**AC servo motor, 400 W, 60 mm frame, with built-in position feedback**

**Who needs it and why**
- Builders of small indexing, feeding and pick-and-place machines, for horizontal axes that start, stop and reverse all day.
- It runs from our existing amplifier. No brake or gearbox is wanted.

**Performance**
- 400 W; 1.27 N m continuous and 3.82 N m peak; 3,000 rpm rated, 5,000 rpm at most.
- Rotor inertia: no more than 0.4 kg cm².
- Shaft load: 196 N radial at the middle of the projecting shaft, with 68 N axial either way.
- Bearing life: 20,000 h at 3,000 rpm under that load.
- Feedback: 65,536 steps a turn, sent serially. Turns are still counted on an external battery.

**Fits and connections**
- Machine face: 60 mm square, 50 h7 pilot 3 mm high, four 5.5 mm holes on a 70 mm circle for M5 socket screws put in from the motor's side.
- Shaft: 14 h6, plain, ending 30 mm from the mounting face.
- Amplifier: 200 V three-phase, 2.7 A continuous, 8.1 A peak; 5 V, 0.1 A for the feedback.
- Two leads with keyed plugs: four-way for power and earth, six-way for feedback. Both leave toward the mounting face.

**Size and mass**
- Up to 140 mm long behind the mounting face.
- Cable outlets within 50 mm of the shaft axis.
- Up to 2.0 kg with leads.

**Environment**
- Continuous duty in air up to 40 °C, on a machine plate of 250 × 250 × 6 mm.
- IP55, except at the shaft opening and the plugs.
- Plugs are mated by hand in the field: the feedback must survive 8 kV contact discharge to IEC 61000-4-2.

**Volume and cost**
- 30,000 a year.
- Factory cost aim: 70 dollars, leads included.

**Design reasoning**

**Torque inside a 60 mm square**

The machine face fixes the section. M5 heads are 8.5 mm across and sit 24.75 mm from the axis both ways, so their inner edges are at 20.5 mm. I put the corner grooves' walls at 19.5 mm and run the grooves the whole length of the frame, so a key reaches every screw. A 55 mm stator then leaves 2.5 mm of housing at the flats.

Inertia settles the rotor. At 29 mm across and 54 mm long, rated torque needs a shear of 1.27 / (2π × 0.0145² × 0.054) = 17.8 kPa at its surface, which is reasonable without a fan. A 36 mm rotor could be 35 mm long for the same torque. But taken as solid steel, its inertia rises from 0.29 to 0.45 kg cm², over the limit. Ferrite magnets would be cheaper, but with about a third of the remanence they ask for a stack near 160 mm, longer than the whole motor may be. So I use neodymium, 3 mm thick, and a 0.5 mm air gap.

I choose eight poles and twelve teeth. Cogging then repeats every 15°, so I split the magnets into two rows turned 7.5° apart. The core's sheets have their poles 3.75° off the key, and turning half of them over gives the second row. At 5,000 rpm a 4.3 g magnet pulls outward with 0.0043 × 524² × 0.0128 = 15 N. Glue and a 0.2 mm glass wrap hold it. Brass rings at both ends take the balancing holes.

**Getting the copper in**

Each tooth carries 52 turns of 0.6 mm wire, or 18.3 mm² with enamel, in a coil side of 24.5 mm². A closed stator ring wound by needle is the usual cheap way. But a needle lane as wide as the 2 mm slot mouth takes 1 mm off each coil side over 8.5 mm of depth. That leaves 16 mm², and the wire no longer fits. So I stamp loose teeth, wind each one in the open, and close twelve into a ring with a tongue and groove at the yoke.

The cost aim picks 0.5 mm electrical steel. Sheet of 0.35 mm would halve the eddy loss, but a tooth would need 154 sheets where 108 do. It also picks one glass-filled PBT insulator for both ends of a tooth, though only the rear ones carry pins. A ring-shaped circuit board drops over the 24 pins, puts four coils in series for each phase and joins the star point. Creased polyester liners wrap the coil sides and part the phases.

Four coils of 0.43 ohm make 1.72 ohm a phase, so 2.7 A loses 3 × 2.7² × 1.72 = 38 W cold, and more when hot. I estimate 66 W in all and a winding rise of 78 K on the given plate, still to be tested.

**The frame**

The housing is a sawn 6063 extrusion, 80 mm long. A casting with 1.5° of draft would lose 2.1 mm a side over that length, nearly the whole wall. The extrusion also brings the channels for screws and dowels at no extra cost. Its bore is machined for the stator, which goes in 0.08 mm tight with retaining compound. At 100 °C aluminium outgrows steel by 55 × 11×10⁻⁶ × 80 = 0.05 mm, so 0.03 mm of the fit remains.

The flange and rear bracket have ribs, pockets and bosses, so they are die-cast in A380 and then turned, the flange with its pilot and bearing seat in one chucking, the bracket with its spigot and bearing seat. Four M3 screws, 90 mm long, pull bracket, housing and flange together and engage 6.5 mm of thread in the flange. The metal joints are closed with anaerobic sealant, so metal still bears on metal.

**Shaft load and bearings**

The 196 N acts 21.7 mm in front of the front bearing's middle, and the bearings are 81.3 mm apart. The rear one takes 52 N and the front one 248 N. A sealed 6202 goes in front and a 6001 behind. The shaft, in C45, bends at only 12.8 MPa in the front bearing.

A hot aluminium seat opens about 0.03 mm round a 35 mm steel ring. A circlip would hold the ring in place without gripping it. I put the bearing in from outside, against a lip, and let a stamped steel plate clamp it. The ring stands 0.08 to 0.2 mm proud, and with an estimated plate stiffness of 8 kN/mm the clamp is at least 640 N cold and about 560 N at 100 °C. The lip's bore is 30.5 mm, so the finished rotor passes through from the front, its 28 mm rear bearing included.

The rear bearing slides against a wave washer, compressed 0.8 mm at 114 N/mm: 91 N, against the 68 N thrust. Heat takes 0.07 mm of that and the narrowest bearing 0.12 mm, which leaves 69 N, so the frame's lengths still need tolerances or a shim. The plate sees both together at worst, about 159 N.

**Reading 65,536 steps**

One step is 0.0055°. A magnetic chip on the shaft's end is cheaper, but a small centring error of its magnet costs tenths of a degree, and the rotor's field is close by. I take a glass disc with its tracks at 11 mm radius, lit from below by an infrared lamp, with mask and sensor under a round board.

The disc's hub sits on a 1:10 taper, ground with the bearing seats. The disc has 0.5 mm of play on the hub and is centred on the running shaft before its glue cures. Shims set the 0.2 mm mask gap, and the board can shift 0.35 mm each way for alignment. A surge-protection array is meant to stand beside the socket on the data pair; of the board's chips, only the sensor is in the model yet.

**Cables and covers**

The power lead enters through a block on the housing, the encoder lead through one on the cap, and both point forward. The blocks are moulded PBT. Nitrile grommets grip the jackets, and feet under the blocks and cap stop each 1.5 mm gasket at 1.2 mm, a 20% squeeze. The cap is die-cast zinc: about two and a half times as heavy as aluminium, but the die lasts far longer and fine walls fill well. Inside it the encoder cores have a spare loop, so the cap can be held beside the motor while they are plugged in.

**Building and opening it**

The wound stator goes into the hot housing. The power cores are soldered and the earth lug screwed down through the open rear end. The rotor passes through the flange, the plate goes on, the housing follows over the rotor on a fixture, and the bracket closes the frame. The encoder is built and aligned on the running shaft, and then the cap goes on. Notches at the flange's seam let a tool part the sealed frame, and an M4 thread in the hub jacks it off its taper. Opening the encoder breaks the board's glue, so it has to be realigned: bearing changes are a workshop job.

**Check against the brief**

Machine face and shaft: met as drawn, 60 mm square with a 50 h7 × 3 mm pilot, four 5.5 mm holes on 70 mm and a plain 14 h6 shaft ending at 30 mm. Length: met, 124.5 of 140 mm. Outlets: met, 42.5 of 50 mm from the axis at the power block. Leads: met; both point forward and end in keyed plugs, four-way and six-way. Mass: met, about 1.8 of 2.0 kg with leads. Inertia: met, about 0.30 of 0.4 kg cm²: 0.11 from shaft and core along the stack, 0.11 from the magnets, and 0.08 from rings, shaft ends, bearings and the rest.

Torque: to be tested. I estimate 1.36 N m at 2.7 A and 3.88 N m at 8.1 A with magnets at 100 °C, and the peak has under 2% in hand; if it falls short, the stack must grow. Power follows from it: 1.27 N m × 314 rad/s = 399 W. Top speed: to be tested, with an estimated 170 V between lines at 5,000 rpm against 200 V.

Shaft load: to be tested. With the peak torque the shaft sees 16 MPa, or 49 if a sharp corner triples it, against about 250 MPa of fatigue strength for C45. But with the widest bearing the clamp alone is 0.2 × 8,000 = 1,600 N, or 533 N for each of the plate's three M2 screws, and the thrust adds up to 53 N. The plate's rim heels on the flange 2.5 mm outside the screws, and the bearing's rounded edge bears 4.5 mm inside them, so each screw pulls up to 7 / 2.5 × 586 = 1,641 N. An ordinary class 4.8 screw has a proof load of only 2.07 mm² × 310 MPa = 640 N. I use socket screws of class 12.9, good for 2.07 × 970 = 2,008 N. With the twist of tightening to 0.5 N m their stress is about 950 MPa, and they yield at 1,080. The plate itself may take a set under the widest bearing: even with 42 mm of its ring sharing each screw's load, it bends at 586 × 4.5 / (42 × 1.2² / 6) = 262 MPa, and DC01 can yield from 140. It needs a harder steel, and its stiffness, an estimate, is left to test. Bearing life: the front bearing's equivalent load is 0.56 × 248 + 1.8 × 159 = 425 N, and (7,650 / 425)³ million turns is about 32,000 h. That covers fatigue only; the grease may give out sooner in a hot housing, so a grease for that heat must be specified and its life worked out, then tested.

Continuous duty at 40 °C: to be tested. The housing may reach about 100 °C, which is the limit of the nitrile gaskets and grommets, so they need a rubber for more heat, such as HNBR. The encoder parts' own heat limits must be checked too. The mask gap also opens by an estimated 0.07 mm when hot. A housing at 100 °C burns at a touch, so a second label beside the motor's own carries the hot-surface sign, and the instructions, not in the design yet, must tell the machine's builder to guard it wherever a hand can reach it, with the air left free to pass.

Feedback steps, turn count and the 0.1 A limit: to be tested; lamp and sensor take 20 and 10 mA. The existing amplifier's serial protocol has still to be asked for. IP55: to be tested; the shaft has only a narrow gap and no lip seal, as the brief allows. Discharge: to be tested, because the line driver still relies on its own protection for what the array lets through. The 5 V and battery ways have no protection yet and need their own.

Cost: not costed, so the 70 dollars aren't shown; that takes quotes at 30,000 a year. The extruded housing, 0.5 mm sheet, shared insulator and unlined bearing seats serve it.

design.py (build123d, millimetres) builds the pieces and their assembly, and ends with product, the parts list, where each made piece names the folder of its shop programs. Part 1 of 2:

FILE: design.py
"""AC servo motor: 60 mm frame, 400 W, 200 V, 3000 rpm, with an optical serial encoder and no brake.

Round pieces are built about Z, which points to the rear, with Y up. A name that ends in _AT is a
distance behind the mounting face.
"""
from itertools import accumulate
from math import cos, degrees, hypot, radians, sin, tan

from build123d import *


# Frame
FRAME = 60
GROOVE_FROM_AXIS = 19.5     # walls of the corner grooves, which clear M5 socket screws
GROOVE_R = 5
FRAME_EDGE_R = 1.2
DRAFT, CORE_DRAFT = 1.5, 3
LEAD_IN = 0.3
REGISTER_D = 56
SPIGOT_D = REGISTER_D - 0.02
SPIGOT_BORE = 51
TIE_X, TIE_Y = 25.8, 15.6   # frame screws, in the lobes beside the grooves
TIE_SPOTS = [(sx * TIE_X, sy * TIE_Y) for sx in (1, -1) for sy in (1, -1)]
TIE_L, TIE_THREAD_L, TIE_HEAD_D, TIE_HEAD_H, TIE_KEY, TIE_SOCKET = 90, 12, 5.4, 2.2, 2, 1.4     # M3
TIE_SHANK_D = 2.7           # the blank that the thread is rolled on
DOWEL_SPOT = (TIE_Y, -TIE_X)                # clocks flange, stator and bracket in the housing
DOWEL_D, DOWEL_HOLE, DOWEL_L, DOWEL_SUNK = 3, 2.99, 8, 3.5
CLEARANCE_HOLE = {2: 2.4, 2.5: 2.9, 3: 3.4}
PITCH = {2: 0.4, 2.5: 0.45, 3: 0.5, 4: 0.7}

# Bearings: bore, outside, width, inner ring's outside
FRONT_BEARING = (15, 35, 11, 21.4)      # 6202
REAR_BEARING = (12, 28, 8, 17.1)        # 6001
BEARING_PINCH = 0.2
SLIDING_FIT = 0.01                      # of the rear bearing
WAVE_OD, WAVE_ID, WAVE_T, WAVE_ROOM, WAVE_PRELOAD = 27.4, 20, 0.35, 1.5, 0.8    # 114 N/mm: 90 N, more than the rated thrust

# Front flange: 60 mm servo face, pilot 50 h7 x 3, four holes of 5.5 on PCD 70
FLANGE_L, EAR_T, EAR_R = 11, 6, 4.5
PILOT_D, PILOT_H, PILOT_BORE = 50, 3, 48
MOUNT_PCD, MOUNT_HOLE = 70, 5.5
PRY_W, PRY_L, PRY_DEEP = 6.5, 0.7, 1.2
FRONT_SPIGOT_L = 2.8
FRONT_LIP_D = 30.5          # the rotor passes through it
POCKET_R, POCKET_W, POCKET_ARC, POCKET_FLOOR, POCKETS = 23.3, 5.4, 38, 3.6, 6
DISH_R, DISH_FLOOR = (18.5, 21, 26.1, 26.4), 11.5     # keeps the ribs 1.8 or more from the coils' heads
LOBE_CORE_D, LOBE_CORE_L = 3, 7.5
LOBE_CORE_SPOTS = [(y, x) for x, y in TIE_SPOTS if (y, x) != DOWEL_SPOT]
TIE_THREAD = 7.3

# Front plate
PLATE_D, PLATE_HOLE = 47.6, 16.5
PLATE_T = 1.2
EMBOSS_D, EMBOSS_H = 30.4, 0.6
PLATE_SCREW_R = 21.3
PLATE_THREAD, PLATE_SEAT_AT = 6, PLATE_T + BEARING_PINCH
PLATE_SCREW_ANGLES = (90, 210, 330)

# Housing
HOUSING_AT, HOUSING_L = FLANGE_L, 80
HOUSING_BORE = 54           # as extruded
CHANNEL_W, DOWEL_CHANNEL_W = 3.6, 3.2
LEAD_WINDOW_W, LEAD_WINDOW_L, LEAD_WINDOW_R, LEAD_WINDOW_AT = 8.8, 7.5, 2.1, 82.7
EARTH_SPOT, EARTH_THREAD = (-15.7, -26), 6  # the earth screw, sunk in a lobe at the rear end
EARTH_POCKET_W, EARTH_POCKET_L, EARTH_POCKET_DEEP, LUG_ANGLE = 6, 5, 5, 35
LUG_T, LUG_D, LUG_REACH, LUG_BARREL_D, LUG_BARREL_L = 0.8, 5.5, 9, 3.2, 4.5
LABEL_L, LABEL_W, LABEL_T, LABEL_AT = 42, 22.5, 0.1, 67
WARNING_R, WARNING_AT = 14, 28.5            # the hot-surface sign, in front of the label

# Rear bracket
BRACKET_AT, BRACKET_T, BRACKET_EDGE_R = HOUSING_AT + HOUSING_L, 3.5, 0.8
REAR_SPIGOT_L = 4
REAR_BOSS_D, REAR_BOSS_L, REAR_RIB_W = 35, 7, 3
REAR_SEAT_FLOOR = REAR_BEARING[2] + WAVE_ROOM - REAR_BOSS_L
REAR_SHAFT_HOLE, HUB_ROOM_D, HUB_ROOM_FLOOR = 10.6, 13, 5
PAD_D, PAD_TOP = 39.6, 6    # pilots the cap and carries the encoder
BASE_PILOT_D, BASE_PILOT_H = 15, 1.3
LUG_AT = BRACKET_AT - EARTH_POCKET_DEEP
LUG_NOTCH_ANGLE, LUG_NOTCH_W, LUG_NOTCH_DEEP = 241.5, 7.5, 3     # in the spigot, over the earth lug
CAP_BOSS_D, CAP_THREAD, BASE_THREAD = 6.4, 5.3, 5.1

# Gaskets, of 50 Shore A, are drawn at their free thickness. Feet under the screws stop cap and blocks at a squeeze of 20%.
GASKET_T, GASKET_SET = 1.5, 1.2
BUSH_T, BUSH_PLAY = 0.9, 0.05

# Encoder cap
BODY_L = 124.5
CAP_AT = BRACKET_AT + BRACKET_T + GASKET_SET
CAP_L = BODY_L - CAP_AT
CAP_D, CAP_DRAFT, CAP_EDGE_R = 50.8, 1, 0.6
CAP_WALL, CAP_END_T, CAP_CORE_DRAFT = 2.2, 3, 2
CAP_GROOVE_FROM_AXIS = 14.8
CAP_SCREW_XY = 18.4
CAP_SCREW_SPOTS = [(sx * CAP_SCREW_XY, sy * CAP_SCREW_XY) for sx in (1, -1) for sy in (1, -1)]
CAP_RIM_D, CAP_RIM_T, CAP_EAR_D, CAP_FOOT_D = 53.4, 2.2, 6, 5.4
PEDESTAL_W, PEDESTAL_TOP = 23.8, 29
PEDESTAL_ROOF = 3.3
CAP_WINDOW_D, CAP_WINDOW_AT = 7, 113.5

# Cable blocks: Z up, Y along the motor from the block's front face
BLOCK_W, BLOCK_FOOT, BLOCK_WAIST, BLOCK_DRAFT = 21, 2.8, 10.8, 1
BLOCK_SCREW_X, BLOCK_CORNER_R, BLOCK_EDGE_R = 8, 0.6, 0.3
BLOCK_WALL, BLOCK_ROOM_W = 1.8, 7.2
BLOCK_PAD_W, BLOCK_PAD_PLAY = 4.4, 0.2
GROMMET_WALL, GROMMET_SQUEEZE, GROMMET_GRIP = 1, 0.3, 0.2
POWER_BLOCK = dict(at=67.5, seat=FRAME / 2, length=21.5, height=11.3, roof=1.8, nose_w=17, nose_l=10.8, back=2, screw=16.3, cable=7)
ENCODER_BLOCK = dict(at=104.7, seat=PEDESTAL_TOP, length=15.4, height=8.3, roof=1.2, nose_w=21, nose_l=5.6, back=1.3, screw=11.5, cable=5)

# Stator: 12 loose teeth, each insulated and wound by itself before they are closed into a ring
SHEET_T, SHEETS, STACK_AT = 0.5, 108, 21    # stacked to height, within half a sheet
STACK_L = SHEETS * SHEET_T
STATOR_D, STATOR_BORE, SHRINK_FIT = 55, 30, 0.08    # 0.03 of the fit is left at 100 C
TEETH, TOOTH_W, SLOT_OPENING, SLOT_CORNER_R = 12, 4, 2, 0.25
SLOT_INNER, SLOT_OUTER = 15.7, 24.5         # along a tooth, from the axis
JOINT_V = 0.4                               # tongue and groove between two teeth
HALF_PITCH = 180 / TEETH
TOOTH_ANGLES = [HALF_PITCH * (2 * k + 1) for k in range(TEETH)]
PEG_R, PEG_D, PEG_L, PEG_HOLE = 25.9, 1.2, 1.3, 1.3
LINER_T, LINER_LAP, LINER_PLAY = 0.15, 2.5, 0.02
LINER_PROUD, FLAP_PROUD = 2, 5              # beyond the stack: over the insulators, and between the coils' heads
SADDLE_R = 0.8
SADDLE_T = LINER_PROUD + SADDLE_R
INSULATOR_D, INSULATOR_H, INSULATOR_GAP, LEDGE_H = 53.6, 7.1, 0.6, 3.6
PROP_T, PROP_W, PROP_Y = 1.1, 2, 4.3        # the two props behind a coil's head
CHEEK_W, CHEEK_H = 6, 4.8
WIRE_D, COIL_PLAY, WRAP_TURNS = 0.6, 0.02, 3
PIN_D, PIN_L, PIN_SEAT_D, PIN_FLOOR = 0.8, 8, 0.82, 1   # terminal pins
STAR_D, STAR_T, STAR_L, STAR_AT = 0.88, 0.15, 1.5, 0.6  # their swaged wings
PIN_SPOTS = [(25.4, side * 1.7) for side in (-1, 1)]    # a coil's start and end, along and across its tooth
RING_BOARD_D, RING_BOARD_BORE, RING_BOARD_T = 54.4, 36.6, 1
TAB_W, TAB_H = 2.9, 2.2                     # on the board: clocks the stator in the dowels' channel
PIN_HOLE, PHASE_HOLE, PHASE_PAD_R, PHASE_PAD_OFFSET = 1.1, 1.2, 24, 12.5
RING_BOARD_AT = STACK_AT + STACK_L + INSULATOR_H
PHASE_TEETH = (5, 6, 7)     # where U, V and W begin
PHASE_ANGLES = [TOOTH_ANGLES[k] - PHASE_PAD_OFFSET for k in PHASE_TEETH]

# Rotor: 8 poles, two rows of crowned magnets turned against each other
POLES, SKEW = 8, 7.5
CORE_D, CORE_BORE = 22.6, 17
KEY_W, KEY_H, KEY_PLAY = 3, 0.9, 0.1
POLE_RIB_W, POLE_RIB_H = 0.75, 0.8
MAGNET_T, MAGNET_EDGE_T, MAGNET_ARC, GLUE_LINE = 3, 1.5, 40, 0.02       # 0.24 of play between the ribs
MAGNET_SHIFT = 0.5          # degrees: all are pushed against the rib on one side, so that the play leaves their pitch true
ROW_L, MAGNET_END_PLAY = STACK_L / 2, 0.4
MAGNET_L = ROW_L - MAGNET_END_PLAY
MAGNET_ANGLES = [k * 360 / POLES + (0.5 - k // POLES) * SKEW + MAGNET_SHIFT for k in range(2 * POLES)]
ROTOR_D = 29
RING_D, RING_BORE, RING_T = 27, CORE_BORE - 0.02, 3

# Shaft: output end 14 h6 x 30
SHAFT_D, SHAFT_OUT, TIP_CHAMFER, SHOULDER_AT = 14, 30, 0.5, -1.2
CENTRE_D, CENTRE_CONE_D = 1.6, 3.4
CENTRE_DEEP = 3.5
BEARING_FIT, CORE_FIT = 0.01, 0.03
COLLAR_D, NECK_D, TAIL_D = 19, 14.5, 10
FRONT_BEARING_AT = PLATE_T
COLLAR_AT = FRONT_BEARING_AT + FRONT_BEARING[2]
CORE_SEAT_AT, NECK_AT = STACK_AT - RING_T, STACK_AT + STACK_L + RING_T + 1
REAR_BEARING_AT = BRACKET_AT - REAR_BOSS_L
TAIL_AT = REAR_BEARING_AT + REAR_BEARING[2] + 0.5
TAPER_AT, TAPER_D, TAPER_L, TAPER = 96.5, 8.5, 6.5, 1 / 10
TAIL_THREAD, TAIL_CENTRE_D = 6.5, 3.8

# Encoder
HUB_AT, HUB_D, HUB_L, HUB_WEB = 97, 12, 8.5, 2
HUB_FLANGE_D, HUB_FLANGE_T = 16, 1.5
JACK_D = 4                  # an M4 thread in the web, to jack the hub off its taper
DISC_AT, DISC_D, DISC_T, TRACK_R = 103.6, 27, 1, 11
DISC_BORE = 12.5            # room to centre its tracks on the running shaft
BASE_AT = BRACKET_AT + PAD_TOP
ENCODER_D, ENCODER_SCALLOP_R, BASE_T = 41, 7.2, 1.6
BASE_SCREW_R, BASE_SCREW_ANGLES = 16.3, (45, 225)
BASE_PEG_ANGLE, BASE_PEG_D, BASE_PEG_L = 135, 2, 1.5    # clocks the base on the bracket
POST_R, POST_D, POST_HOLE, POST_ANGLES = 17.3, 4.6, 1.75, (0, 180, 270)
LAMP_D, LAMP_H, CUP_WALL, CUP_H, CUP_SLOT = 4.8, 3.5, 1.1, 2, 2.6
LAMP_LEAD_X, LAMP_LEAD_HOLE = 0.8, 0.7
SENSOR_W, SENSOR_T, MASK_W, MASK_T = 4, 0.9, 3.6, 0.5
MASK_GAP = 0.2              # set within 0.03 by the shims; it opens by 0.07 when the motor is hot
SHIM_D, SHIM_BORE, SHIM_T = 4.5, 2.3, 0.5   # chosen from 0.1 to 0.9, in steps of 0.05
ENCODER_BOARD_AT = DISC_AT + DISC_T + MASK_GAP + MASK_T + SENSOR_T
ENCODER_BOARD_BORE, BOARD_T = 7.5, 1.6
BOARD_HOLE = 2.9            # lets the board shift 0.35 each way, to align the mask
MOULDED_PLAY = 0.2
SOCKET_SPOT, SOCKET_WAYS, SOCKET_PITCH = (0, -9.5), 6, 1.25     # JST GH
SOCKET_SIZE, SOCKET_WALL, PLUG_H, MATED_H = (10.75, 4.25, 4.05), 0.7, 5.7, 7.3
LATCH_W, LATCH_T, LATCH_BARB, LATCH_AT = 3, 0.5, 0.35, 2.4

# Insulated cores inside the motor
POWER_CORE_D, SIGNAL_CORE_D, LAMP_CORE_D = 1.5, 0.8, 0.6
CORE_DROP_AT, CORE_RUN_AT = 84.5, 85.6
LOOP_R, LOOP_AT = 15.8, 120                 # the encoder cores' service loop

# Plugs at the ends of the leads: width, length, height
POWER_PLUG, POWER_PLUG_PITCH = (27, 27.5, 7.5), 6.35    # Universal Mate-N-Lok
ENCODER_PLUG = (19, 42, 11)

ON_FLOOR = (Align.CENTER, Align.CENTER, Align.MIN)
HANGING = (Align.CENTER, Align.CENTER, Align.MAX)


def polar(r, angle):
    return r * cos(radians(angle)), r * sin(radians(angle))


def half_section(*points):
    """A section through (r, z) points, to be revolved about Z."""
    with BuildSketch(Plane.XZ) as section:
        Polygon(*points, align=None)
    return section.sketch


def drafted(sketch, height, angle):
    """A sketch drawn along Z by height (down, if negative); its walls lean in by angle (out, if negative)."""
    root = sketch.faces()[0].center().Z
    with BuildPart() as prism:
        extrude(sketch, height, dir=(0, 0, 1))
        draft(prism.faces().filter_by(Axis.Z, reverse=True), Plane((0, 0, root), z_dir=(0, 0, height)), angle)
    return prism.part


def tapped_depth(d, thread):
    """Depth of the tap drill's full diameter under a blind thread."""
    return thread + 2 * PITCH[d]


def tapped_hole(d, thread):
    """A blind tapped hole from the origin toward -Z: thread, run-out and the drill's point."""
    core, deep = (d - PITCH[d]) / 2, tapped_depth(d, thread)
    with BuildPart() as hole:
        revolve(half_section((0, 0), (d / 2, 0), (d / 2, -thread), (core, -thread), (core, -deep), (0, -deep - 0.6 * core)), Axis.Z)
    return hole.part


def frame_outline():
    """The square of the frame with its four corner grooves."""
    with BuildSketch() as outline:
        Rectangle(FRAME, FRAME)
        with GridLocations(2 * GROOVE_FROM_AXIS + FRAME, 2 * GROOVE_FROM_AXIS + FRAME, 2, 2):
            RectangleRounded(FRAME, FRAME, GROOVE_R, mode=Mode.SUBTRACT)
        fillet([v for v in outline.vertices() if max(abs(v.X), abs(v.Y)) > FRAME / 2 - 0.01], FRAME_EDGE_R)
    return outline.sketch


# ---------------------------------------------------------------- frame

def flange_bore():
    """(r, z) from the pilot's face inward: recess for the plate, bearing seat, lip."""
    _, seat_d, width, _ = FRONT_BEARING
    floor = FRONT_BEARING_AT + width
    return [(PILOT_BORE / 2, -PILOT_H), (PILOT_BORE / 2, PLATE_SEAT_AT), (seat_d / 2 + LEAD_IN, PLATE_SEAT_AT), (seat_d / 2, PLATE_SEAT_AT + LEAD_IN),
            (seat_d / 2, floor), (FRONT_LIP_D / 2, floor), (FRONT_LIP_D / 2, FLANGE_L + FRONT_SPIGOT_L)]


def pry_notches():
    with BuildPart() as notches:
        with Locations(*[(side * FRAME / 2, 0, FLANGE_L - PRY_L) for side in (1, -1)]):
            Box(2 * PRY_DEEP, PRY_W, 2 * PRY_L, align=ON_FLOOR)
    return notches.part


def make_front_flange():
    back = FLANGE_L + FRONT_SPIGOT_L
    with BuildPart() as flange:
        with BuildSketch():
            RectangleRounded(FRAME, FRAME, EAR_R)
        extrude(amount=EAR_T, taper=DRAFT)
        extrude(frame_outline(), FLANGE_L, taper=DRAFT)
        # Pilot and spigot
        revolve(half_section((0, -PILOT_H), (PILOT_D / 2 - LEAD_IN, -PILOT_H), (PILOT_D / 2, LEAD_IN - PILOT_H), (PILOT_D / 2, FLANGE_L),
                             (SPIGOT_D / 2, FLANGE_L), (SPIGOT_D / 2, back - LEAD_IN), (SPIGOT_D / 2 - LEAD_IN, back), (0, back)), Axis.Z)
        revolve(half_section((0, -PILOT_H), *flange_bore(), (0, back)), Axis.Z, mode=Mode.SUBTRACT)
        # Cored pockets, which leave six ribs
        with BuildSketch(Plane.XY.offset(back)):
            for k in range(POCKETS):
                SlotArc(CenterArc((0, 0), POCKET_R, k * 360 / POCKETS - POCKET_ARC / 2, POCKET_ARC, mode=Mode.PRIVATE), POCKET_W)
        extrude(amount=POCKET_FLOOR - back, taper=CORE_DRAFT, mode=Mode.SUBTRACT)
        fillet([e for e in flange.edges() if abs(e.center().Z - POCKET_FLOOR) < 0.01], 1)
        revolve(half_section(*zip(DISH_R, (back, DISH_FLOOR, DISH_FLOOR, back))), Axis.Z, mode=Mode.SUBTRACT)
        # The lobes that take no screw or dowel are cored
        with Locations(*[(x, y, FLANGE_L) for x, y in LOBE_CORE_SPOTS]):
            Cone(LOBE_CORE_D / 2 - LOBE_CORE_L * tan(radians(CORE_DRAFT)), LOBE_CORE_D / 2, LOBE_CORE_L, align=HANGING, mode=Mode.SUBTRACT)
        add(pry_notches(), mode=Mode.SUBTRACT)
        with PolarLocations(MOUNT_PCD / 2, 4, 45):
            Hole(MOUNT_HOLE / 2)
        with Locations(*[(x, y, FLANGE_L) for x, y in TIE_SPOTS]):
            add(tapped_hole(3, TIE_THREAD), mode=Mode.SUBTRACT)
        with Locations((*DOWEL_SPOT, FLANGE_L)):
            Cylinder(DOWEL_HOLE / 2, DOWEL_SUNK + 1, align=HANGING, mode=Mode.SUBTRACT)
        with Locations(*[Pos(*polar(PLATE_SCREW_R, a), PLATE_SEAT_AT) * Rot(180, 0, 0) for a in PLATE_SCREW_ANGLES]):
            add(tapped_hole(2, PLATE_THREAD), mode=Mode.SUBTRACT)
    return flange.part


def make_front_plate():
    """Its flat clamps the bearing's outer ring, and its raised centre clears the inner one."""
    face = [(PLATE_D / 2, 0), (EMBOSS_D / 2 + EMBOSS_H, 0), (EMBOSS_D / 2, -EMBOSS_H), (PLATE_HOLE / 2, -EMBOSS_H)]
    with BuildPart() as plate:
        revolve(half_section(*face, *[(r, z + PLATE_T) for r, z in reversed(face)]), Axis.Z)
        with Locations(*[polar(PLATE_SCREW_R, a) for a in PLATE_SCREW_ANGLES]):
            Hole(CLEARANCE_HOLE[2] / 2)
    return plate.part


def housing_profile():
    """The extruded section, with channels for the frame screws and the dowels that open into the bore."""
    with BuildSketch() as profile:
        add(frame_outline())
        Circle(HOUSING_BORE / 2, mode=Mode.SUBTRACT)
        for (x, y), width in [*[(spot, CHANNEL_W) for spot in TIE_SPOTS], (DOWEL_SPOT, DOWEL_CHANNEL_W)]:
            SlotCenterPoint((0.9 * x, 0.9 * y), (x, y), width, mode=Mode.SUBTRACT)
    return profile.sketch


def housing_bores():
    """(r, z) inward from each end: the front register; the rear register, which runs on past the terminals, and the stator's seat."""
    front, rear = FRONT_SPIGOT_L + 0.2, STACK_AT + STACK_L + 2 - HOUSING_AT
    register, seat = REGISTER_D / 2, STATOR_D / 2
    return ([(register + LEAD_IN, 0), (register, LEAD_IN), (register, front)],
            [(register + LEAD_IN, HOUSING_L), (register, HOUSING_L - LEAD_IN), (register, rear), (seat, rear - 1), (seat, STACK_AT - HOUSING_AT)])


def make_housing():
    top = Plane((0, FRAME / 2, -HOUSING_AT), x_dir=(-1, 0, 0), z_dir=(0, 1, 0))
    with BuildPart() as housing:
        extrude(housing_profile(), HOUSING_L)
        for bore in housing_bores():
            revolve(half_section((0, bore[0][1]), *bore, (0, bore[-1][1])), Axis.Z, mode=Mode.SUBTRACT)
        # Window for the power leads, and the threads for their block
        with BuildSketch(top):
            with Locations((0, LEAD_WINDOW_AT)):
                RectangleRounded(LEAD_WINDOW_W, LEAD_WINDOW_L, LEAD_WINDOW_R)
            with Locations(*[(side * BLOCK_SCREW_X, POWER_BLOCK["at"] + POWER_BLOCK["screw"]) for side in (1, -1)]):
                Circle(2 / 2)
        extrude(amount=-FRAME / 4, mode=Mode.SUBTRACT)
        # Bare seat and thread for the earth lug
        with BuildSketch(Plane.XY.offset(HOUSING_L)):
            with Locations(Pos(*EARTH_SPOT) * Rot(0, 0, LUG_ANGLE) * Pos(EARTH_POCKET_L / 2, 0)):
                SlotCenterToCenter(EARTH_POCKET_L, EARTH_POCKET_W)
        extrude(amount=-EARTH_POCKET_DEEP, mode=Mode.SUBTRACT)
        with Locations((*EARTH_SPOT, LUG_AT - HOUSING_AT)):
            add(tapped_hole(3, EARTH_THREAD), mode=Mode.SUBTRACT)
    return housing.part


def bracket_bays():
    """The four cored bays between the bracket's bearing boss, ribs and spigot, at their floor."""
    with BuildSketch() as bays:
        Circle(SPIGOT_BORE / 2)
        Circle(REAR_BOSS_D / 2, mode=Mode.SUBTRACT)
        for angle in (45, 135):
            Rectangle(FRAME, REAR_RIB_W, rotation=angle, mode=Mode.SUBTRACT)
        with Locations(*CAP_SCREW_SPOTS):
            Circle(CAP_BOSS_D / 2, mode=Mode.SUBTRACT)
        fillet(bays.vertices(), 1.2)
    return bays.sketch


def bracket_bore():
    """(r, z) from the boss's face inward: the seat in which the rear bearing slides, and the shaft's passage."""
    seat = (REAR_BEARING[1] + SLIDING_FIT) / 2
    return [(seat + LEAD_IN, -REAR_BOSS_L), (seat, LEAD_IN - REAR_BOSS_L), (seat, REAR_SEAT_FLOOR), (REAR_SHAFT_HOLE / 2, REAR_SEAT_FLOOR),
            (REAR_SHAFT_HOLE / 2, HUB_ROOM_FLOOR)]


def lug_notch():
    with BuildSketch(Plane.XY.offset(LUG_NOTCH_DEEP - REAR_SPIGOT_L)) as floor:
        with PolarLocations((SPIGOT_D + SPIGOT_BORE) / 4, 1, LUG_NOTCH_ANGLE):
            Rectangle(2 * (SPIGOT_D - SPIGOT_BORE), LUG_NOTCH_W)
    return drafted(floor.sketch, -LUG_NOTCH_DEEP, -CORE_DRAFT)


def bracket_body():
    ring_top = PAD_TOP + BASE_PILOT_H
    with BuildPart() as bracket:
        extrude(frame_outline(), BRACKET_T, taper=DRAFT)
        fillet(bracket.edges().group_by(Axis.Z)[-1], BRACKET_EDGE_R)
        # Spigot and bearing boss in front, pad and encoder pilot behind
        boss = REAR_BOSS_D / 2 - 0.5
        revolve(half_section((0, -REAR_BOSS_L), (boss - 0.2, -REAR_BOSS_L), (boss, -REAR_SPIGOT_L), (SPIGOT_D / 2 - LEAD_IN, -REAR_SPIGOT_L),
                             (SPIGOT_D / 2, LEAD_IN - REAR_SPIGOT_L), (SPIGOT_D / 2, 0), (PAD_D / 2, 0), (PAD_D / 2, PAD_TOP - LEAD_IN),
                             (PAD_D / 2 - LEAD_IN, PAD_TOP), (BASE_PILOT_D / 2, PAD_TOP), (BASE_PILOT_D / 2, ring_top - LEAD_IN),
                             (BASE_PILOT_D / 2 - LEAD_IN, ring_top), (0, ring_top)), Axis.Z)
        add([drafted(bay, -REAR_SPIGOT_L, -CORE_DRAFT) for bay in bracket_bays().faces()], mode=Mode.SUBTRACT)
        fillet([e for e in bracket.edges() if abs(e.center().Z) < 0.01 and (e @ 0).length < SPIGOT_BORE / 2 + 0.1], 0.8)
        add(lug_notch(), mode=Mode.SUBTRACT)
        revolve(half_section((0, -REAR_BOSS_L), *bracket_bore(), (HUB_ROOM_D / 2, HUB_ROOM_FLOOR), (HUB_ROOM_D / 2, ring_top), (0, ring_top)),
                Axis.Z, mode=Mode.SUBTRACT)
    return bracket.part


def make_rear_bracket():
    with BuildPart() as bracket:
        add(bracket_body())
        with Locations(*TIE_SPOTS):
            Hole(CLEARANCE_HOLE[3] / 2)
        with Locations(DOWEL_SPOT):
            Cylinder(DOWEL_HOLE / 2, BRACKET_T, align=ON_FLOOR, mode=Mode.SUBTRACT)
        with Locations(*[(x, y, BRACKET_T) for x, y in CAP_SCREW_SPOTS]):
            add(tapped_hole(2.5, CAP_THREAD), mode=Mode.SUBTRACT)
        with Locations(*[(*polar(BASE_SCREW_R, a), PAD_TOP) for a in BASE_SCREW_ANGLES]):
            add(tapped_hole(2, BASE_THREAD), mode=Mode.SUBTRACT)
        with Locations((*polar(BASE_SCREW_R, BASE_PEG_ANGLE), PAD_TOP)):
            Cylinder((BASE_PEG_D + MOULDED_PLAY) / 2, BASE_PEG_L + 0.5, align=HANGING, mode=Mode.SUBTRACT)
    return bracket.part


def cap_outline(wall, top, corner):
    """The cap's section at its mouth, inset by a wall: a round with four screw grooves and a pedestal up to top."""
    span = 2 * CAP_GROOVE_FROM_AXIS + CAP_D
    with BuildSketch() as outline:
        Circle(CAP_D / 2 - wall)
        Rectangle(PEDESTAL_W - 2 * wall, top, align=(Align.CENTER, Align.MIN))
        with GridLocations(span, span, 2, 2):
            RectangleRounded(CAP_D + 2 * wall, CAP_D + 2 * wall, CAP_SCREW_XY - CAP_GROOVE_FROM_AXIS + wall, mode=Mode.SUBTRACT)
        edge = [v for v in outline.vertices() if abs(hypot(v.X, v.Y) - (CAP_D / 2 - wall)) < 0.01 and min(abs(v.X), abs(v.Y)) > PEDESTAL_W / 2 - wall + 0.01]
        fillet(edge + [v for v in outline.vertices() if v.Y > top - 0.01], corner)
    return outline.sketch


def cap_rim_outline(top):
    with BuildSketch() as outline:
        Circle(CAP_RIM_D / 2)
        Rectangle(PEDESTAL_W, top, align=(Align.CENTER, Align.MIN))
        with Locations(*CAP_SCREW_SPOTS):
            Circle(CAP_EAR_D / 2)
        fillet([v for v in outline.vertices() if abs(v.X) > PEDESTAL_W / 2 + 0.01 and abs(v.Y) > 1 or v.Y > top - 0.01], 1.4)
    return outline.sketch


def cap_room():
    return cap_outline(CAP_WALL, PEDESTAL_TOP - PEDESTAL_ROOF, 1.6)


def cap_casting():
    """The cap with the stock on its pedestal, before any hole."""
    with BuildPart() as cap:
        extrude(cap_outline(0, PEDESTAL_TOP + 0.8, 1.4), CAP_L, taper=CAP_DRAFT)
        fillet(cap.edges().group_by(Axis.Z)[-1], CAP_EDGE_R)
        extrude(cap_rim_outline(PEDESTAL_TOP + 0.8), CAP_RIM_T, taper=CAP_DRAFT)
        extrude(cap_room(), CAP_L - CAP_END_T, taper=CAP_CORE_DRAFT, mode=Mode.SUBTRACT)
        fillet(cap.edges().filter_by_position(Axis.Z, CAP_L - CAP_END_T - 0.01, CAP_L - CAP_END_T + 0.01), 0.5)
        with Locations(*CAP_SCREW_SPOTS):
            Cone(CAP_FOOT_D / 2 - GASKET_SET * tan(radians(CORE_DRAFT)), CAP_FOOT_D / 2, GASKET_SET, align=HANGING)
    return cap.part


def make_encoder_cap():
    top = Plane((0, PEDESTAL_TOP, -CAP_AT), x_dir=(-1, 0, 0), z_dir=(0, 1, 0))
    with BuildPart() as cap:
        add(cap_casting())
        split(bisect_by=top, keep=Keep.BOTTOM)
        with Locations(*CAP_SCREW_SPOTS):
            Hole(CLEARANCE_HOLE[2.5] / 2)
        # Window for the encoder leads, and the threads for their block
        with BuildSketch(top):
            with Locations((0, CAP_WINDOW_AT)):
                Circle(CAP_WINDOW_D / 2)
            with Locations(*[(side * BLOCK_SCREW_X, ENCODER_BLOCK["at"] + ENCODER_BLOCK["screw"]) for side in (1, -1)]):
                Circle(2 / 2)
        extrude(amount=-2 * PEDESTAL_ROOF, mode=Mode.SUBTRACT)
    return cap.part


def make_cap_gasket():
    with BuildPart() as gasket:
        with BuildSketch():
            add(cap_outline(0, PEDESTAL_TOP - 0.5, 1.4))
            Circle(PAD_D / 2 + 0.2, mode=Mode.SUBTRACT)
        extrude(amount=GASKET_T)
    return gasket.part


def make_label():
    with BuildPart() as label:
        with BuildSketch():
            RectangleRounded(LABEL_W, LABEL_L, 0.5)
        extrude(amount=LABEL_T)
    return label.part


def make_warning_label():
    """A triangle that points up when it is on the housing's side."""
    with BuildPart() as label:
        with BuildSketch() as sign:
            Polygon(*[polar(WARNING_R, a) for a in (60, 180, 300)], align=None)
            fillet(sign.vertices(), 1)
        extrude(amount=LABEL_T)
    return label.part


# ---------------------------------------------------------------- cable outlets

def mirrored(points):
    """A closed outline from its half on +X."""
    return [*points, *[(-x, y) for x, y in reversed(points)]]


def cable_height(block):
    return block["cable"] / 2 + GROMMET_WALL


def grommet_neck(block, squeeze, plane):
    """The arch of the grommet's neck, standing on the gasket."""
    r = cable_height(block) - squeeze
    with BuildSketch(plane) as neck:
        with BuildLine():
            ThreePointArc((r, cable_height(block)), (0, cable_height(block) + r), (-r, cable_height(block)))
            Polyline((-r, cable_height(block)), (-r - 0.1, 0), (r + 0.1, 0), (r, cable_height(block)))
        make_face()
    return neck.sketch


def block_outside(block):
    """The foot, and the hood that is drawn in beside the screws."""
    length, nose_x, nose_l = block["length"], block["nose_w"] / 2, block["nose_l"]
    back, side, waist = length - block["back"], BLOCK_W / 2, BLOCK_WAIST / 2
    with BuildPart() as body:
        with BuildSketch():
            RectangleRounded(BLOCK_W, length, BLOCK_CORNER_R, align=(Align.CENTER, Align.MIN))
        extrude(amount=BLOCK_FOOT, taper=BLOCK_DRAFT)
        with BuildSketch(mode=Mode.PRIVATE) as hood:
            Polygon(*mirrored([(nose_x, 0), (nose_x, nose_l), (waist, nose_l), (waist, back), (side, back), (side, length)]), align=None)
            fillet(hood.vertices(), BLOCK_CORNER_R)
        add(drafted(hood.sketch, block["height"], BLOCK_DRAFT))
        fillet(body.edges().group_by(Axis.Z)[-1], BLOCK_EDGE_R)
        # Pads under the screws; their heels keep the nose down on the gasket
        with BuildSketch():
            with Locations(*[(way * (side - BLOCK_PAD_W / 2), length) for way in (1, -1)]):
                RectangleRounded(BLOCK_PAD_W, length - nose_l - BLOCK_PAD_PLAY, BLOCK_CORNER_R, align=(Align.CENTER, Align.MAX))
        extrude(amount=-GASKET_SET)
    return body.part


def cable_block(block):
    room_x, room_y = block["nose_w"] / 2 - BLOCK_WALL, block["nose_l"] - BLOCK_WALL
    with BuildPart() as body:
        add(block_outside(block))
        # Room for the grommet and the cores
        with BuildSketch(mode=Mode.PRIVATE) as room:
            Polygon(*mirrored([(room_x, BLOCK_WALL), (room_x, room_y), (BLOCK_ROOM_W / 2, room_y), (BLOCK_ROOM_W / 2, block["length"] - BLOCK_WALL)]),
                    align=None)
            fillet(room.vertices(), BLOCK_CORNER_R)
        ceiling = block["height"] - block["roof"]
        add(drafted(room.sketch, ceiling, BLOCK_DRAFT), mode=Mode.SUBTRACT)
        fillet(body.edges().filter_by_position(Axis.Z, ceiling - 0.01, ceiling + 0.01), BLOCK_EDGE_R)
        extrude(grommet_neck(block, GROMMET_SQUEEZE / 2, Plane.XZ), -BLOCK_WALL - 0.5, mode=Mode.SUBTRACT)
        with Locations((BLOCK_SCREW_X, block["screw"]), (-BLOCK_SCREW_X, block["screw"])):
            Hole(CLEARANCE_HOLE[2] / 2)
    return body.part


def grommet(block):
    """Neck in the block's front wall, and a collar behind it that takes the cable's pull."""
    # The jacket is bonded into the bore; the cables are only drawn, so that join is not listed
    collar_l = block["nose_l"] - 2 * BLOCK_WALL
    with BuildPart() as rubber:
        extrude(grommet_neck(block, 0, Plane.XZ), -BLOCK_WALL)
        with BuildSketch(Plane.XZ.offset(-BLOCK_WALL)):
            RectangleRounded(block["cable"] + 5 * GROMMET_WALL, block["height"] - block["roof"] + GROMMET_SQUEEZE, 0.5, align=(Align.CENTER, Align.MIN))
        extrude(amount=-collar_l)
        with BuildSketch(Plane.XZ):
            with Locations((0, cable_height(block))):
                Circle((block["cable"] - GROMMET_GRIP) / 2)
        extrude(amount=-block["nose_l"], mode=Mode.SUBTRACT)
    return rubber.part


def block_gasket(block, window, window_at, wall):
    nose_x, between_pads = block["nose_w"] / 2, BLOCK_W / 2 - BLOCK_PAD_W - BLOCK_PAD_PLAY
    with BuildPart() as gasket:
        with BuildSketch() as outline:
            Polygon(*mirrored([(nose_x, 0), (nose_x, block["nose_l"]), (between_pads, block["nose_l"]), (between_pads, block["length"])]), align=None)
            fillet(outline.vertices(), BLOCK_CORNER_R)
        extrude(amount=GASKET_T)
        # A bush lines the window in the wall below, and keeps the cores off its edge
        for inset, mode in ((BUSH_PLAY, Mode.ADD), (BUSH_PLAY + BUSH_T, Mode.SUBTRACT)):
            with BuildSketch(Plane((0, window_at - block["at"], GASKET_T))):
                add(window)
                offset(amount=-inset)
            extrude(amount=-GASKET_T - wall, mode=mode)
    return gasket.part


def make_power_block():
    return cable_block(POWER_BLOCK)


def make_encoder_block():
    return cable_block(ENCODER_BLOCK)


def make_power_grommet():
    return grommet(POWER_BLOCK)


def make_encoder_grommet():
    return grommet(ENCODER_BLOCK)


def make_power_gasket():
    return block_gasket(POWER_BLOCK, RectangleRounded(LEAD_WINDOW_W, LEAD_WINDOW_L, LEAD_WINDOW_R), LEAD_WINDOW_AT, (FRAME - STATOR_D) / 2)


def make_encoder_gasket():
    return block_gasket(ENCODER_BLOCK, Circle(CAP_WINDOW_D / 2), CAP_WINDOW_AT, PEDESTAL_ROOF + 1)


# ---------------------------------------------------------------- stator

def beside_joint(x, inset):
    """The point at x along a tooth that lies inset from the middle of the slot on its +Y side."""
    return x, x * tan(radians(HALF_PITCH)) - inset / cos(radians(HALF_PITCH))


def make_stator_lamination():
    """One tooth along X, with its shoe and its share of the yoke."""
    floor, rim = SLOT_OUTER / cos(radians(HALF_PITCH)), (STATOR_D + SHRINK_FIT) / 2
    middle = (floor + rim) / 2
    flank = [beside_joint(STATOR_BORE / 2 - 1, SLOT_OPENING / 2), beside_joint(SLOT_INNER, SLOT_OPENING / 2),
             (SLOT_INNER, TOOTH_W / 2), (SLOT_OUTER, TOOTH_W / 2)]
    with BuildPart() as sheet:
        with BuildSketch() as outline:
            with BuildLine():
                for side in (1, -1):
                    joint = [polar(floor, side * HALF_PITCH), polar(middle, side * HALF_PITCH + degrees(JOINT_V / middle)), polar(rim, side * HALF_PITCH)]
                    Polyline((flank[0][0], 0), *[(x, side * y) for x, y in flank], *joint)
                ThreePointArc(polar(rim, -HALF_PITCH), (rim, 0), polar(rim, HALF_PITCH))
            make_face()
            Circle(STATOR_BORE / 2, mode=Mode.SUBTRACT)
            fillet([v for v in outline.vertices() if hypot(v.X, v.Y) < floor - 0.1 or abs(hypot(v.X, v.Y) - middle) < 0.1], SLOT_CORNER_R)
            with Locations((PEG_R, 0)):
                Circle(PEG_HOLE / 2, mode=Mode.SUBTRACT)
        extrude(amount=SHEET_T)
    return sheet.part


def long_flap(x):
    """The outside of a liner's long flap at x: it leans in from the shoe, to pass under the short flap."""
    lean = (LINER_T + LINER_PLAY) / (SLOT_OUTER - LINER_LAP - SLOT_INNER)
    return beside_joint(x, LINER_PLAY + lean * (x - SLOT_INNER))


def liner_face(inset):
    """The corners of a liner's section, inset from its outside: long flap, shoe, tooth, yoke, short flap."""
    inner, outer, flank, drop = SLOT_INNER + inset, SLOT_OUTER - inset, TOOTH_W / 2 + inset, inset / cos(radians(HALF_PITCH))
    return [*[(x, long_flap(x)[1] - drop) for x in (SLOT_OUTER - 2 * LINER_T, inner)], (inner, flank), (outer, flank),
            *[beside_joint(x, LINER_PLAY + inset) for x in (outer, SLOT_OUTER - LINER_LAP)]]


def make_slot_liner():
    """Wraps one side of a coil all round. Its flaps are folded over after winding: they shut the slot and part the phases."""
    outside, inside = liner_face(0), liner_face(LINER_T)
    with BuildPart() as liner:
        with BuildSketch() as section:
            with BuildLine():
                back = FilletPolyline(*outside, radius=SLOT_CORNER_R)
                face = FilletPolyline(*inside, radius=SLOT_CORNER_R - LINER_T)
                Line(back @ 0, face @ 0)
                Line(back @ 1, face @ 1)
            make_face()
        extrude(amount=STACK_L / 2 + LINER_PROUD, both=True)
        with BuildSketch():
            Polygon(*outside[:2], *reversed(inside[:2]), align=None)
            with Locations((SLOT_INNER, 0)):
                Rectangle(4 * SLOT_CORNER_R, STATOR_D, mode=Mode.SUBTRACT)
        extrude(amount=STACK_L / 2 + FLAP_PROUD, both=True)
    return liner.part


def make_end_insulator():
    """Caps one end of a tooth along X; the liners lap its saddle, cheek and ledge."""
    with BuildPart() as insulator:
        # The saddle carries the wire over the tooth's end
        with BuildSketch(Plane.YZ.offset(SLOT_INNER - 0.1)) as saddle:
            Rectangle(TOOTH_W, SADDLE_T, align=(Align.CENTER, Align.MIN))
            fillet(saddle.vertices().group_by(Axis.Y)[-1], SADDLE_R)
        extrude(amount=SLOT_OUTER - SLOT_INNER + 0.2)
        # The cheek keeps it out of the bore
        with BuildSketch(mode=Mode.PRIVATE) as cheek:
            Rectangle(SLOT_INNER, CHEEK_W, align=(Align.MIN, Align.CENTER))
            Circle(STATOR_BORE / 2, mode=Mode.SUBTRACT)
        add(drafted(cheek.sketch, CHEEK_H, 0.5))
        # The ledge on the yoke takes the pins; the props on it hold the coil's head and carry the connection board
        with BuildSketch(mode=Mode.PRIVATE) as ledge:
            with Locations((SLOT_OUTER, 0)):
                Rectangle(STATOR_D, 2 * beside_joint(SLOT_OUTER, INSULATOR_GAP)[1], align=(Align.MIN, Align.CENTER))
            Circle(INSULATOR_D / 2, mode=Mode.INTERSECT)
        add(drafted(ledge.sketch, LEDGE_H, 0.5))
        with BuildSketch(Plane.XY.offset(LEDGE_H)):
            with Locations(*[(SLOT_OUTER + PROP_T / 2 + 0.05, side * PROP_Y) for side in (1, -1)]):
                Rectangle(PROP_T, PROP_W)
        extrude(amount=INSULATOR_H - LEDGE_H, taper=0.7)
        with Locations(*[(x, y, PIN_FLOOR) for x, y in PIN_SPOTS]):
            Cylinder(PIN_SEAT_D / 2, LEDGE_H, align=ON_FLOOR, mode=Mode.SUBTRACT)
        with Locations((PEG_R, 0)):
            Cylinder(PEG_D / 2, PEG_L, align=HANGING)
    return insulator.part


def make_terminal_pin():
    """Four wings cut into the wall of the insulator's hole. What they push aside has room round the shank, so the hole isn't spread."""
    with BuildPart() as pin:
        Cylinder(PIN_D / 2, PIN_L, align=ON_FLOOR)
        chamfer(pin.edges().filter_by(GeomType.CIRCLE), LEAD_IN)
        with BuildSketch(Plane.XY.offset(STAR_AT)):
            for turn in (0, 90):
                Rectangle(STAR_D, STAR_T, rotation=turn)
        extrude(amount=STAR_L)
    return pin.part


def make_coil():
    """52 turns round a tooth that lies along X, in layers of 12, 12, 12, 9, 6 and 1. Each end is wrapped round its pin."""
    # The turns and their varnish are drawn as one bundle, and each wrap as a sleeve
    inset = LINER_T + COIL_PLAY
    _, inner, _, (outer_x, flank), *_ = liner_face(inset)
    core_l, wrap_at = STACK_L + 2 * SADDLE_T, STACK_L + LEDGE_H + 0.2
    across = lambda x: Plane((x, 0, STACK_L / 2), x_dir=(0, 1, 0), z_dir=(1, 0, 0))
    with BuildPart() as coil:
        for x in (inner[0], outer_x):
            build = long_flap(x)[1] - inset / cos(radians(HALF_PITCH)) - flank
            with BuildSketch(across(x)):
                RectangleRounded(2 * (flank + build), core_l + 2 * build, SADDLE_R + build)
        loft(ruled=True)
        with BuildSketch(across(inner[0])):
            RectangleRounded(2 * flank, core_l, SADDLE_R)
        extrude(amount=outer_x - inner[0], mode=Mode.SUBTRACT)
        for x, y in PIN_SPOTS:
            with Locations(Pos(x, y, wrap_at + WIRE_D) * Rot(0, -90, 0)):
                Cylinder(WIRE_D / 2, x - outer_x + WIRE_D, align=ON_FLOOR)
            with Locations((x, y, wrap_at)):
                Cylinder(PIN_D / 2 + WIRE_D, WRAP_TURNS * WIRE_D, align=ON_FLOOR)
                Cylinder(PIN_D / 2, WRAP_TURNS * WIRE_D, align=ON_FLOOR, mode=Mode.SUBTRACT)
    return coil.part


def pin_spots(angle):
    """Where the start and end pins of the tooth at this angle stand."""
    return [(place.position.X, place.position.Y) for place in [Rot(0, 0, angle) * Pos(*spot) for spot in PIN_SPOTS]]


def make_connection_board():
    with BuildPart() as board:
        with BuildSketch() as outline:
            Circle(RING_BOARD_D / 2)
            way, tip = Vector(DOWEL_SPOT).normalized(), RING_BOARD_D / 2 + TAB_H - TAB_W / 2
            SlotCenterPoint(way * (tip - TAB_W), way * tip, TAB_W)
            fillet([v for v in outline.vertices() if abs(hypot(v.X, v.Y) - RING_BOARD_D / 2) < 0.01 and v.Y < -1], 0.5)
            Circle(RING_BOARD_BORE / 2, mode=Mode.SUBTRACT)
            with Locations(*[spot for a in TOOTH_ANGLES for spot in pin_spots(a)]):
                Circle(PIN_HOLE / 2, mode=Mode.SUBTRACT)
            with Locations(*[polar(PHASE_PAD_R, a) for a in PHASE_ANGLES]):
                Circle(PHASE_HOLE / 2, mode=Mode.SUBTRACT)
        extrude(amount=RING_BOARD_T)
    return board.part


# ---------------------------------------------------------------- rotor

def shaft_profile():
    """(r, z) from the output end to the tail; each seat has a lead-in at the end from which its part goes on."""
    out, front, collar, neck, tail = SHAFT_D / 2, (FRONT_BEARING[0] + BEARING_FIT) / 2, COLLAR_D / 2, NECK_D / 2, TAIL_D / 2
    core, rear = (CORE_BORE + CORE_FIT) / 2, (REAR_BEARING[0] + BEARING_FIT) / 2
    return [(out - TIP_CHAMFER, -SHAFT_OUT), (out, TIP_CHAMFER - SHAFT_OUT), (out, SHOULDER_AT),
            (front, SHOULDER_AT + LEAD_IN), (front, COLLAR_AT), (collar, COLLAR_AT), (collar, CORE_SEAT_AT), (core, CORE_SEAT_AT),
            (core, NECK_AT - 1), (core - LEAD_IN, NECK_AT), (neck, NECK_AT), (neck, REAR_BEARING_AT), (rear, REAR_BEARING_AT),
            (rear, TAIL_AT - 0.5), (rear - LEAD_IN, TAIL_AT), (tail, TAIL_AT), (tail, TAPER_AT), (TAPER_D / 2, TAPER_AT),
            ((TAPER_D - TAPER * TAPER_L) / 2, TAPER_AT + TAPER_L)]


def make_shaft():
    cone = (CENTRE_CONE_D - CENTRE_D) / 2 / tan(radians(30))
    floor = CORE_BORE / 2 - KEY_H - KEY_PLAY
    with BuildPart() as shaft:
        revolve(half_section((0, -SHAFT_OUT), *shaft_profile(), (0, TAPER_AT + TAPER_L)), Axis.Z)
        # Centre hole, DIN 332 A
        revolve(half_section((0, -SHAFT_OUT), (CENTRE_CONE_D / 2, -SHAFT_OUT), (CENTRE_D / 2, cone - SHAFT_OUT),
                             (CENTRE_D / 2, CENTRE_DEEP - SHAFT_OUT), (0, CENTRE_DEEP + 0.3 * CENTRE_D - SHAFT_OUT)), Axis.Z, mode=Mode.SUBTRACT)
        # Keyway for the laminations, open to the rear
        with BuildSketch(Plane((0, floor, 0), x_dir=(0, 0, 1), z_dir=(0, 1, 0))):
            with Locations(((STACK_AT + NECK_AT) / 2, 0)):
                SlotCenterToCenter(NECK_AT - STACK_AT, KEY_W + KEY_PLAY)
        extrude(amount=2 * KEY_H, mode=Mode.SUBTRACT)
        # Thread for the encoder hub's screw, with a centre at its mouth
        with Locations((0, 0, TAPER_AT + TAPER_L)):
            add(tapped_hole(3, TAIL_THREAD), mode=Mode.SUBTRACT)
            Cone(0, TAIL_CENTRE_D / 2, TAIL_CENTRE_D / 2 / tan(radians(30)), align=HANGING, mode=Mode.SUBTRACT)
    return shaft.part


def make_rotor_lamination():
    """The poles stand half the skew off the key, so that sheets turned over give the second row."""
    with BuildPart() as sheet:
        with BuildSketch():
            Circle(CORE_D / 2)
            with PolarLocations(CORE_D / 2, POLES, SKEW / 2 + 180 / POLES):
                RectangleRounded(2 * POLE_RIB_H, POLE_RIB_W, 0.25)
            Circle(CORE_BORE / 2, mode=Mode.SUBTRACT)
            with Locations((0, CORE_BORE / 2)):
                RectangleRounded(KEY_W, 2 * KEY_H, 0.25)
        extrude(amount=SHEET_T)
    return sheet.part


def make_magnet():
    seat, edge = CORE_D / 2 + GLUE_LINE, CORE_D / 2 + MAGNET_EDGE_T
    with BuildPart() as magnet:
        with BuildSketch():
            with BuildLine():
                back = ThreePointArc(polar(seat, -MAGNET_ARC / 2), (seat, 0), polar(seat, MAGNET_ARC / 2))
                crown = ThreePointArc(polar(edge, -MAGNET_ARC / 2), (CORE_D / 2 + MAGNET_T, 0), polar(edge, MAGNET_ARC / 2))
                Line(back @ 0, crown @ 0)
                Line(back @ 1, crown @ 1)
            make_face()
        extrude(amount=MAGNET_L)
    return magnet.part


def make_magnet_wrap():
    with BuildPart() as wrap:
        Cylinder(ROTOR_D / 2, STACK_L, align=ON_FLOOR)
        Hole(CORE_D / 2 + MAGNET_T)
    return wrap.part


def make_balance_ring():
    with BuildPart() as ring:
        Cylinder(RING_D / 2, RING_T, align=ON_FLOOR)
        Hole(RING_BORE / 2)
        chamfer(ring.edges().filter_by(GeomType.CIRCLE), LEAD_IN)
    return ring.part

def ball_track(bearing, play):
    """The ring that the balls sweep."""
    bore, outside, width, _ = bearing
    return Torus((bore + outside) / 4, (outside - bore) / 7 + play, mode=Mode.PRIVATE).moved(Pos(0, 0, width / 2))


def inner_ring(bearing):
    bore, _, width, ring = bearing
    with BuildPart() as part:
        Cylinder(ring / 2, width, align=ON_FLOOR)
        Hole(bore / 2)
        chamfer(part.edges().filter_by(GeomType.CIRCLE).sort_by(SortBy.RADIUS)[:2], LEAD_IN)
        add(ball_track(bearing, 0.03), mode=Mode.SUBTRACT)
    return part.part


def outer_ring(bearing):
    """The outer ring with both seals."""
    # Balls and cage are drawn as the ring that they sweep
    _, outside, width, ring = bearing
    seal, land, rim = ring / 2 + 0.05, outside / 2 - (outside - ring) / 5, outside / 2
    with BuildPart() as part:
        revolve(half_section((seal, 0.3), (land, 0.3), (land, 0), (rim - LEAD_IN, 0), (rim, LEAD_IN), (rim, width - LEAD_IN),
                             (rim - LEAD_IN, width), (land, width), (land, width - 0.3), (seal, width - 0.3)), Axis.Z)
        add(ball_track(bearing, 0))
    return part.part


def make_front_inner_ring():
    return inner_ring(FRONT_BEARING)


def make_front_outer_ring():
    return outer_ring(FRONT_BEARING)


def make_rear_inner_ring():
    return inner_ring(REAR_BEARING)


def make_rear_outer_ring():
    return outer_ring(REAR_BEARING)


def make_wave_washer():
    """Three waves, drawn higher than their room by the preload."""
    swing, r = (WAVE_ROOM + WAVE_PRELOAD - WAVE_T) / 2, (WAVE_OD + WAVE_ID) / 4
    with BuildPart() as washer:
        for start in range(0, 360, 60):
            for angle in range(start, start + 61, 10):
                middle = (*polar(r, angle), WAVE_ROOM / 2 + swing * cos(radians(3 * angle)))
                with BuildSketch(Plane(middle, x_dir=(*polar(1, angle), 0), z_dir=(*polar(1, angle + 90), 0))):
                    Rectangle((WAVE_OD - WAVE_ID) / 2, WAVE_T)
            loft()
    return washer.part


# ---------------------------------------------------------------- encoder

def hub_bore():
    """(r, z) along the hub's 1:10 taper and its web."""
    mouth, deep = (TAPER_D - TAPER * (HUB_AT - TAPER_AT)) / 2, HUB_L - HUB_WEB
    return [(mouth + LEAD_IN, 0), (mouth - TAPER * LEAD_IN / 2, LEAD_IN), (mouth - TAPER * deep / 2, deep), (JACK_D / 2, deep)]


def make_encoder_hub():
    seat = DISC_AT - HUB_AT
    with BuildPart() as hub:
        revolve(half_section(*hub_bore(), (JACK_D / 2, HUB_L), (HUB_D / 2 - LEAD_IN, HUB_L), (HUB_D / 2, HUB_L - LEAD_IN), (HUB_D / 2, seat),
                             (HUB_FLANGE_D / 2, seat), (HUB_FLANGE_D / 2, seat - HUB_FLANGE_T), (HUB_D / 2, seat - HUB_FLANGE_T),
                             (HUB_D / 2, LEAD_IN), (HUB_D / 2 - LEAD_IN, 0)), Axis.Z)
    return hub.part


def make_code_disc():
    with BuildPart() as disc:
        Cylinder(DISC_D / 2, DISC_T, align=ON_FLOOR)
        Hole(DISC_BORE / 2)
    return disc.part


def encoder_outline():
    """A round with scallops that clear the cap's screw grooves."""
    with BuildSketch() as outline:
        Circle(ENCODER_D / 2)
        with Locations(*CAP_SCREW_SPOTS):
            Circle(ENCODER_SCALLOP_R, mode=Mode.SUBTRACT)
    return outline.sketch


def make_encoder_base():
    post_top = ENCODER_BOARD_AT - SHIM_T - BASE_AT
    with BuildPart() as base:
        extrude(encoder_outline(), BASE_T)
        with BuildSketch(Plane.XY.offset(BASE_T)):
            with Locations(*[polar(POST_R, a) for a in POST_ANGLES]):
                Circle(POST_D / 2 + 0.1)
        extrude(amount=post_top - BASE_T, taper=0.8)
        fillet([e for e in base.edges().group_by(Axis.Z)[2] if e.is_closed], 0.5)
        with BuildSketch(Plane.XY.offset(post_top)):
            with Locations(*[polar(POST_R, a) for a in POST_ANGLES]):
                Circle(POST_HOLE / 2)
        extrude(amount=-post_top, taper=0.5, mode=Mode.SUBTRACT)
        # Cup for the lamp, with a slot for its leads
        with BuildSketch(Plane.XY.offset(BASE_T)):
            with Locations((0, TRACK_R)):
                Circle(LAMP_D / 2 + CUP_WALL)
                Circle((LAMP_D + MOULDED_PLAY) / 2, mode=Mode.SUBTRACT)
                Rectangle(CUP_SLOT, LAMP_D, align=(Align.CENTER, Align.MIN), mode=Mode.SUBTRACT)
        extrude(amount=CUP_H)
        Hole((BASE_PILOT_D + MOULDED_PLAY) / 2)
        with Locations(*[polar(BASE_SCREW_R, a) for a in BASE_SCREW_ANGLES]):
            Hole(CLEARANCE_HOLE[2] / 2)
        with Locations(polar(BASE_SCREW_R, BASE_PEG_ANGLE)):
            Cylinder(BASE_PEG_D / 2, BASE_PEG_L, align=HANGING)
        chamfer(base.edges().sort_by(Axis.Z)[0], LEAD_IN)
    return base.part


def make_encoder_shim():
    with BuildPart() as shim:
        Cylinder(SHIM_D / 2, SHIM_T, align=HANGING)
        Hole(SHIM_BORE / 2)
    return shim.part


def make_encoder_board():
    with BuildPart() as board:
        with BuildSketch():
            add(encoder_outline())
            Circle(ENCODER_BOARD_BORE / 2, mode=Mode.SUBTRACT)
            with Locations(*[polar(POST_R, a) for a in POST_ANGLES]):
                Circle(BOARD_HOLE / 2, mode=Mode.SUBTRACT)
            with Locations((LAMP_LEAD_X, POST_R), (-LAMP_LEAD_X, POST_R)):
                Circle(LAMP_LEAD_HOLE / 2, mode=Mode.SUBTRACT)
        extrude(amount=BOARD_T)
    return board.part


def make_lamp():
    with BuildPart() as lamp:
        Cylinder(LAMP_D / 2, LAMP_H, align=ON_FLOOR)
        fillet(lamp.edges().sort_by(Axis.Z)[-1], 1)
    return lamp.part


def make_sensor():
    with BuildPart() as sensor:
        Box(SENSOR_W, SENSOR_W, SENSOR_T, align=HANGING)
    return sensor.part


def make_mask():
    with BuildPart() as mask:
        Box(MASK_W, MASK_W, MASK_T, align=HANGING)
    return mask.part


def header_room(play):
    """The mouth of the six-way header, keyed by one cut corner."""
    with BuildSketch(Plane.XY.offset(MATED_H - PLUG_H)) as room:
        Rectangle(SOCKET_SIZE[0] - 2 * SOCKET_WALL - play, SOCKET_SIZE[1] - 2 * SOCKET_WALL - play)
        chamfer(room.vertices().group_by(Axis.Y)[0].sort_by(Axis.X)[0], 0.7)
    return room.sketch


def make_board_socket():
    with BuildPart() as socket:
        Box(*SOCKET_SIZE, align=ON_FLOOR)
        extrude(header_room(0), SOCKET_SIZE[2], mode=Mode.SUBTRACT)
        with Locations((0, SOCKET_SIZE[1] / 2, LATCH_AT)):
            Box(LATCH_W + MOULDED_PLAY, 2 * (LATCH_BARB + 0.05), LATCH_AT / 2, align=HANGING, mode=Mode.SUBTRACT)
    return socket.part


def make_board_plug():
    """Its latch hooks into the header's wall."""
    wall, tip, catch = SOCKET_SIZE[1] / 2, MATED_H - PLUG_H, LATCH_AT - 0.03
    arm = wall + 0.05
    with BuildPart() as plug:
        extrude(header_room(0.04), PLUG_H)
        with BuildSketch(Plane.YZ):
            Polygon((0, MATED_H), (0, MATED_H - LATCH_T), (arm, MATED_H - LATCH_T), (arm, catch), (wall - LATCH_BARB, catch), (arm, tip),
                    (arm + LATCH_T, tip), (arm + LATCH_T, MATED_H), align=None)
        extrude(amount=LATCH_W / 2, both=True)
        with Locations((0, 0, MATED_H)), GridLocations(SOCKET_PITCH, 0, SOCKET_WAYS, 1):
            Hole(0.5, 2)
    return plug.part


# ---------------------------------------------------------------- fasteners and plugs

def pan_screw(d, length, head_d, head_h, washers=0):
    """A cross-recessed pan head screw; washers is the height of its captive washers."""
    with BuildPart() as screw:
        with Locations((0, 0, washers)):
            Cylinder(head_d / 2, head_h, align=ON_FLOOR)
        fillet(screw.edges().sort_by(Axis.Z)[-1], 0.55 * head_h)
        if washers:
            Cylinder(head_d / 2 + 0.2, washers - 0.2, align=ON_FLOOR)
            Cylinder(head_d / 2 - 0.3, washers, align=ON_FLOOR)
        Cylinder(d / 2, length, align=HANGING)
        chamfer(screw.edges().sort_by(Axis.Z)[0], 0.12 * d)
        top = washers + head_h
        for turn in (0, 90):
            with BuildSketch(Plane.XZ.rotated((0, 0, turn))):
                Polygon((-0.28 * head_d, top), (-0.1 * d, top - 0.7 * head_h), (0.1 * d, top - 0.7 * head_h), (0.28 * head_d, top), align=None)
            extrude(amount=0.12 * d, both=True, mode=Mode.SUBTRACT)
    return screw.part


def make_small_screw():
    return pan_screw(2, 6, 4, 1.6)


def make_block_screw():
    return pan_screw(2, 7.2, 4, 1.6, washers=0.8)


def make_cap_screw():
    return pan_screw(2.5, 8, 5, 2.1)
